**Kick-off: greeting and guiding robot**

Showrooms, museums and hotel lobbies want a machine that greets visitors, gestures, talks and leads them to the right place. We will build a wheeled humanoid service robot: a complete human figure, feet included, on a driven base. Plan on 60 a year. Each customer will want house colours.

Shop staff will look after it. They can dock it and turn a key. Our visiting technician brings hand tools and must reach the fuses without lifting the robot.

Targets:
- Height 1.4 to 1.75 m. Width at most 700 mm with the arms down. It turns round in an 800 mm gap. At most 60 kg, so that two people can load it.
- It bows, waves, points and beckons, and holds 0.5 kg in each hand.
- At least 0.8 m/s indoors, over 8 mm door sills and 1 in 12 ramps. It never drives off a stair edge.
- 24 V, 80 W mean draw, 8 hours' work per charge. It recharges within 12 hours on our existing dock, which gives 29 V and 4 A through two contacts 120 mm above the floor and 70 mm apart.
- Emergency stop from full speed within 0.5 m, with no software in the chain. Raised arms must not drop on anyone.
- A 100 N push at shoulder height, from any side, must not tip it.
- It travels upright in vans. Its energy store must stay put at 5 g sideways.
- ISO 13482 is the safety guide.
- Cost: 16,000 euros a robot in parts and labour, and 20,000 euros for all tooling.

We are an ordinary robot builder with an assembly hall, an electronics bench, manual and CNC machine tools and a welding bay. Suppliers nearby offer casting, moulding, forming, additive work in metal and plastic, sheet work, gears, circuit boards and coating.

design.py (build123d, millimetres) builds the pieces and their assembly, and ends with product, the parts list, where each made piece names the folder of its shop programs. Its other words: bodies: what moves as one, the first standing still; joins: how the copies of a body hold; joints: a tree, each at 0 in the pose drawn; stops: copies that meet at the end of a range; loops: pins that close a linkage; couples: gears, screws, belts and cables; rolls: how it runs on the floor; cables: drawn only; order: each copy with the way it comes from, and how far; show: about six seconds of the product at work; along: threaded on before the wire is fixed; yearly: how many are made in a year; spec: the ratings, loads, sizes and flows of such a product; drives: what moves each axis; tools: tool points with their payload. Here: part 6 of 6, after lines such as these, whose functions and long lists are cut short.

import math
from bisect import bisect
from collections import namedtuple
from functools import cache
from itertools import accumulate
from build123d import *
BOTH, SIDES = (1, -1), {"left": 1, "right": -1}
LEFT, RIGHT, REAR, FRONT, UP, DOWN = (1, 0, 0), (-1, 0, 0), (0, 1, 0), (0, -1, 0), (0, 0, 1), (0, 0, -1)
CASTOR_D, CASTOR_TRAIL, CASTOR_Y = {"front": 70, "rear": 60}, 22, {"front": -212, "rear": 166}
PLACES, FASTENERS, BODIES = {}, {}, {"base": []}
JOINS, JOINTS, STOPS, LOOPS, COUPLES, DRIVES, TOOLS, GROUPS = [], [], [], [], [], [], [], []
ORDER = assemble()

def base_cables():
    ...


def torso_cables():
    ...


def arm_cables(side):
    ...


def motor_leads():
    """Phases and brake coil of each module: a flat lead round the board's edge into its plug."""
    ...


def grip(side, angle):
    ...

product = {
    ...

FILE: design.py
    # The body stands on three points, the front castor and the rocker's two pivots, so no spring takes weight off the castor: 167 N lie on it, 225 on the wheels, 111 behind
    # With the wheels' drop counted it tips forward at 14.6 degrees, and at 10.1 with both arms held forward under their load, or 11.7 with the torso leant back
    # The controller bows only with the arms down and clear of the thighs, leans back when they reach forward, and keeps to 0.5 m/s on floor that the depth camera has not seen
    # On ramps it keeps the arms down, and it drives down them at 0.8 m/s at most
    "rolls": {"along": FRONT, "wheels": [["left wheel", "Tyre-1"], ["right wheel", "Tyre-2"],
                                         *[[f"{end} castor {side} wheel", *BODIES[f"{end} castor {side} wheel"]] for end in CASTOR_Y for side in SIDES]]},
    # Rails
    #   battery 24 V, 50 A and 80 A for 10 s: pack -> power board, by two 6 mm2 wires. All loads draw 36 A at their ratings, 63 A for seconds if all peak at once
    #   control 24 V, 3 A, 5 A fuse: through a relay on the power board; the key switch carries only its coil's current and the reset
    #   wheels 24 V, 8 A and 20 A at peak, 25 A fuse: straight to the wheel drive, which keeps its supply to brake with
    #   joint rail 24 V, 25 A and 39 A at peak, 40 A fuse: through two 50 A contactors in series, the second bridged by precharge resistors; the waist module has a 5 A fuse on it
    #   riser, 36 A at peak: two 4 mm2 wires up the left leg to the hub board. Each bus from there has 24 V, CAN and a fuse: shoulder modules 5 A, waist actuators 3 A,
    #     the neck 6.3 A, each arm 10 A. Neck and arms run on 0.75 mm2, through plugs of 10 A
    #   12 V, 6 A: converter -> power board -> both computers and the amplifier; it stays on when the drives are stopped
    #   5 V: from the computers' USB ports; charging 29 V, 4 A: tail contacts -> fuse and diodes -> pack
    # Loads
    #   hub motors, their encoders and brakes: wheel drive, 4 A each and 10 A at peak, through the hollow axles
    #   waist turn and shoulder motors, brakes and both encoders: the joint driver in each module, 2.2 A and 3 A at peak, each on a bus of its own
    #     each driver lifts its brake at 24 V and then holds it open at half duty, 1.3 W; the wheels' brakes are fed only while it drives
    #   waist actuators, 1.3 A each and 2 A at peak: a bus each
    #   twist, elbow and wrist servos, 1 A each and 2 A at peak, and the hand board, 1.5 A and 2.1 A: the arm's bus, 4.5 A and 8.1 A; neck servos: the neck's bus, 2 A and 4 A
    #   wrist bend servo, and by one lead and the palm board the finger and thumb servos: hand board, 12 V, 5 A; they take 2.3 A, and 3.8 A at peak
    #   lidar, status light, and four chains of sonars, floor sensors and dock receivers: base computer
    #   depth camera, display, face camera, microphones, and the amplifier that drives both speakers: chest computer
    # CAN runs at 500 kbit/s, and each board has a crystal; the longest branch is 1.1 m, of the 5.5 m that CiA 301 allows at that rate
    # The right leg carries the computers' link, with small plugs, and the signal riser with 12 V, CAN and the stop, whose upper plug is 9 x 5: both pass the waist's 12 bore
    # Stop button: each of its two contacts goes to one channel of the safety relay, by the hub board and the signal riser. No computer and no bus has a part in what follows
    #   at once: both contactors open and the joint rail is drained; the spring brakes close, the servos short their windings, the lead screws hold
    #   at once: the relay's own lead opens the wheel drive's quick-stop input, which brakes at 1.2 m/s2, within 0.42 m from full speed
    #   after 1 s: the same lead opens both channels of its safe torque off, and the wheels' brakes close
    #   The key's start position resets the relay, only if both mirror contacts have closed
    # Each cable is a bundle of cores, and a servo's lead a flat ribbon of three; its ties, its lugs and its plugs on boards and sensors aren't drawn
    "cables": base_cables() + torso_cables() + arm_cables("left") + arm_cables("right") + motor_leads(),
    "order": ORDER,
    "show": [
        {"move": {"waist bow": 14, "neck tilt": 6, "left shoulder roll": 8, "right shoulder roll": 8}, "seconds": 1},
        {"move": {"right shoulder pitch": 75, "right shoulder roll": 35, "right elbow": 85, "right wrist": -40, "right thumb swing": -18, "right thumb bend": -25,
                  "neck pan": -25, "neck tilt": -14, "waist bow": 0}, "seconds": 1.2},
        {"move": {"right arm twist": 30, "right wrist bend": 15, "waist lean": 4}, "seconds": 0.5},
        {"move": {"right arm twist": -25, "right wrist bend": -5, "waist lean": 6}, "seconds": 0.6},
        {"move": {"right shoulder pitch": 20, "right shoulder roll": 10, "right arm twist": 0, "right elbow": 60, "right wrist": 70, "right wrist bend": -25, "waist": 28,
                  "neck pan": -35, "left shoulder pitch": 45, "left shoulder roll": 50, "left arm twist": 35, "left elbow": 30, "left wrist": 50, "left wrist bend": -25,
                  "left thumb swing": -15, "left thumb bend": -25, "waist lean": -3}, "seconds": 1.2},
        {"move": {**grip("left", 60), **grip("right", 60), "left wrist bend": 0, "right wrist bend": 0}, "seconds": 0.8},
        {"move": {d["joint"]: 0 for d in DRIVES if "wheel" not in d["joint"]}, "seconds": 1.2},
        {"move": {"roll": 300}, "seconds": 1.1},
    ],
    # Its watts are the mean draw from the pack over a day of talking, gestures and guiding
    "spec": {"size": [628, None, 1550], "grams": 51000, "volts": 24, "watts": 80, "run_hours": 8},
}
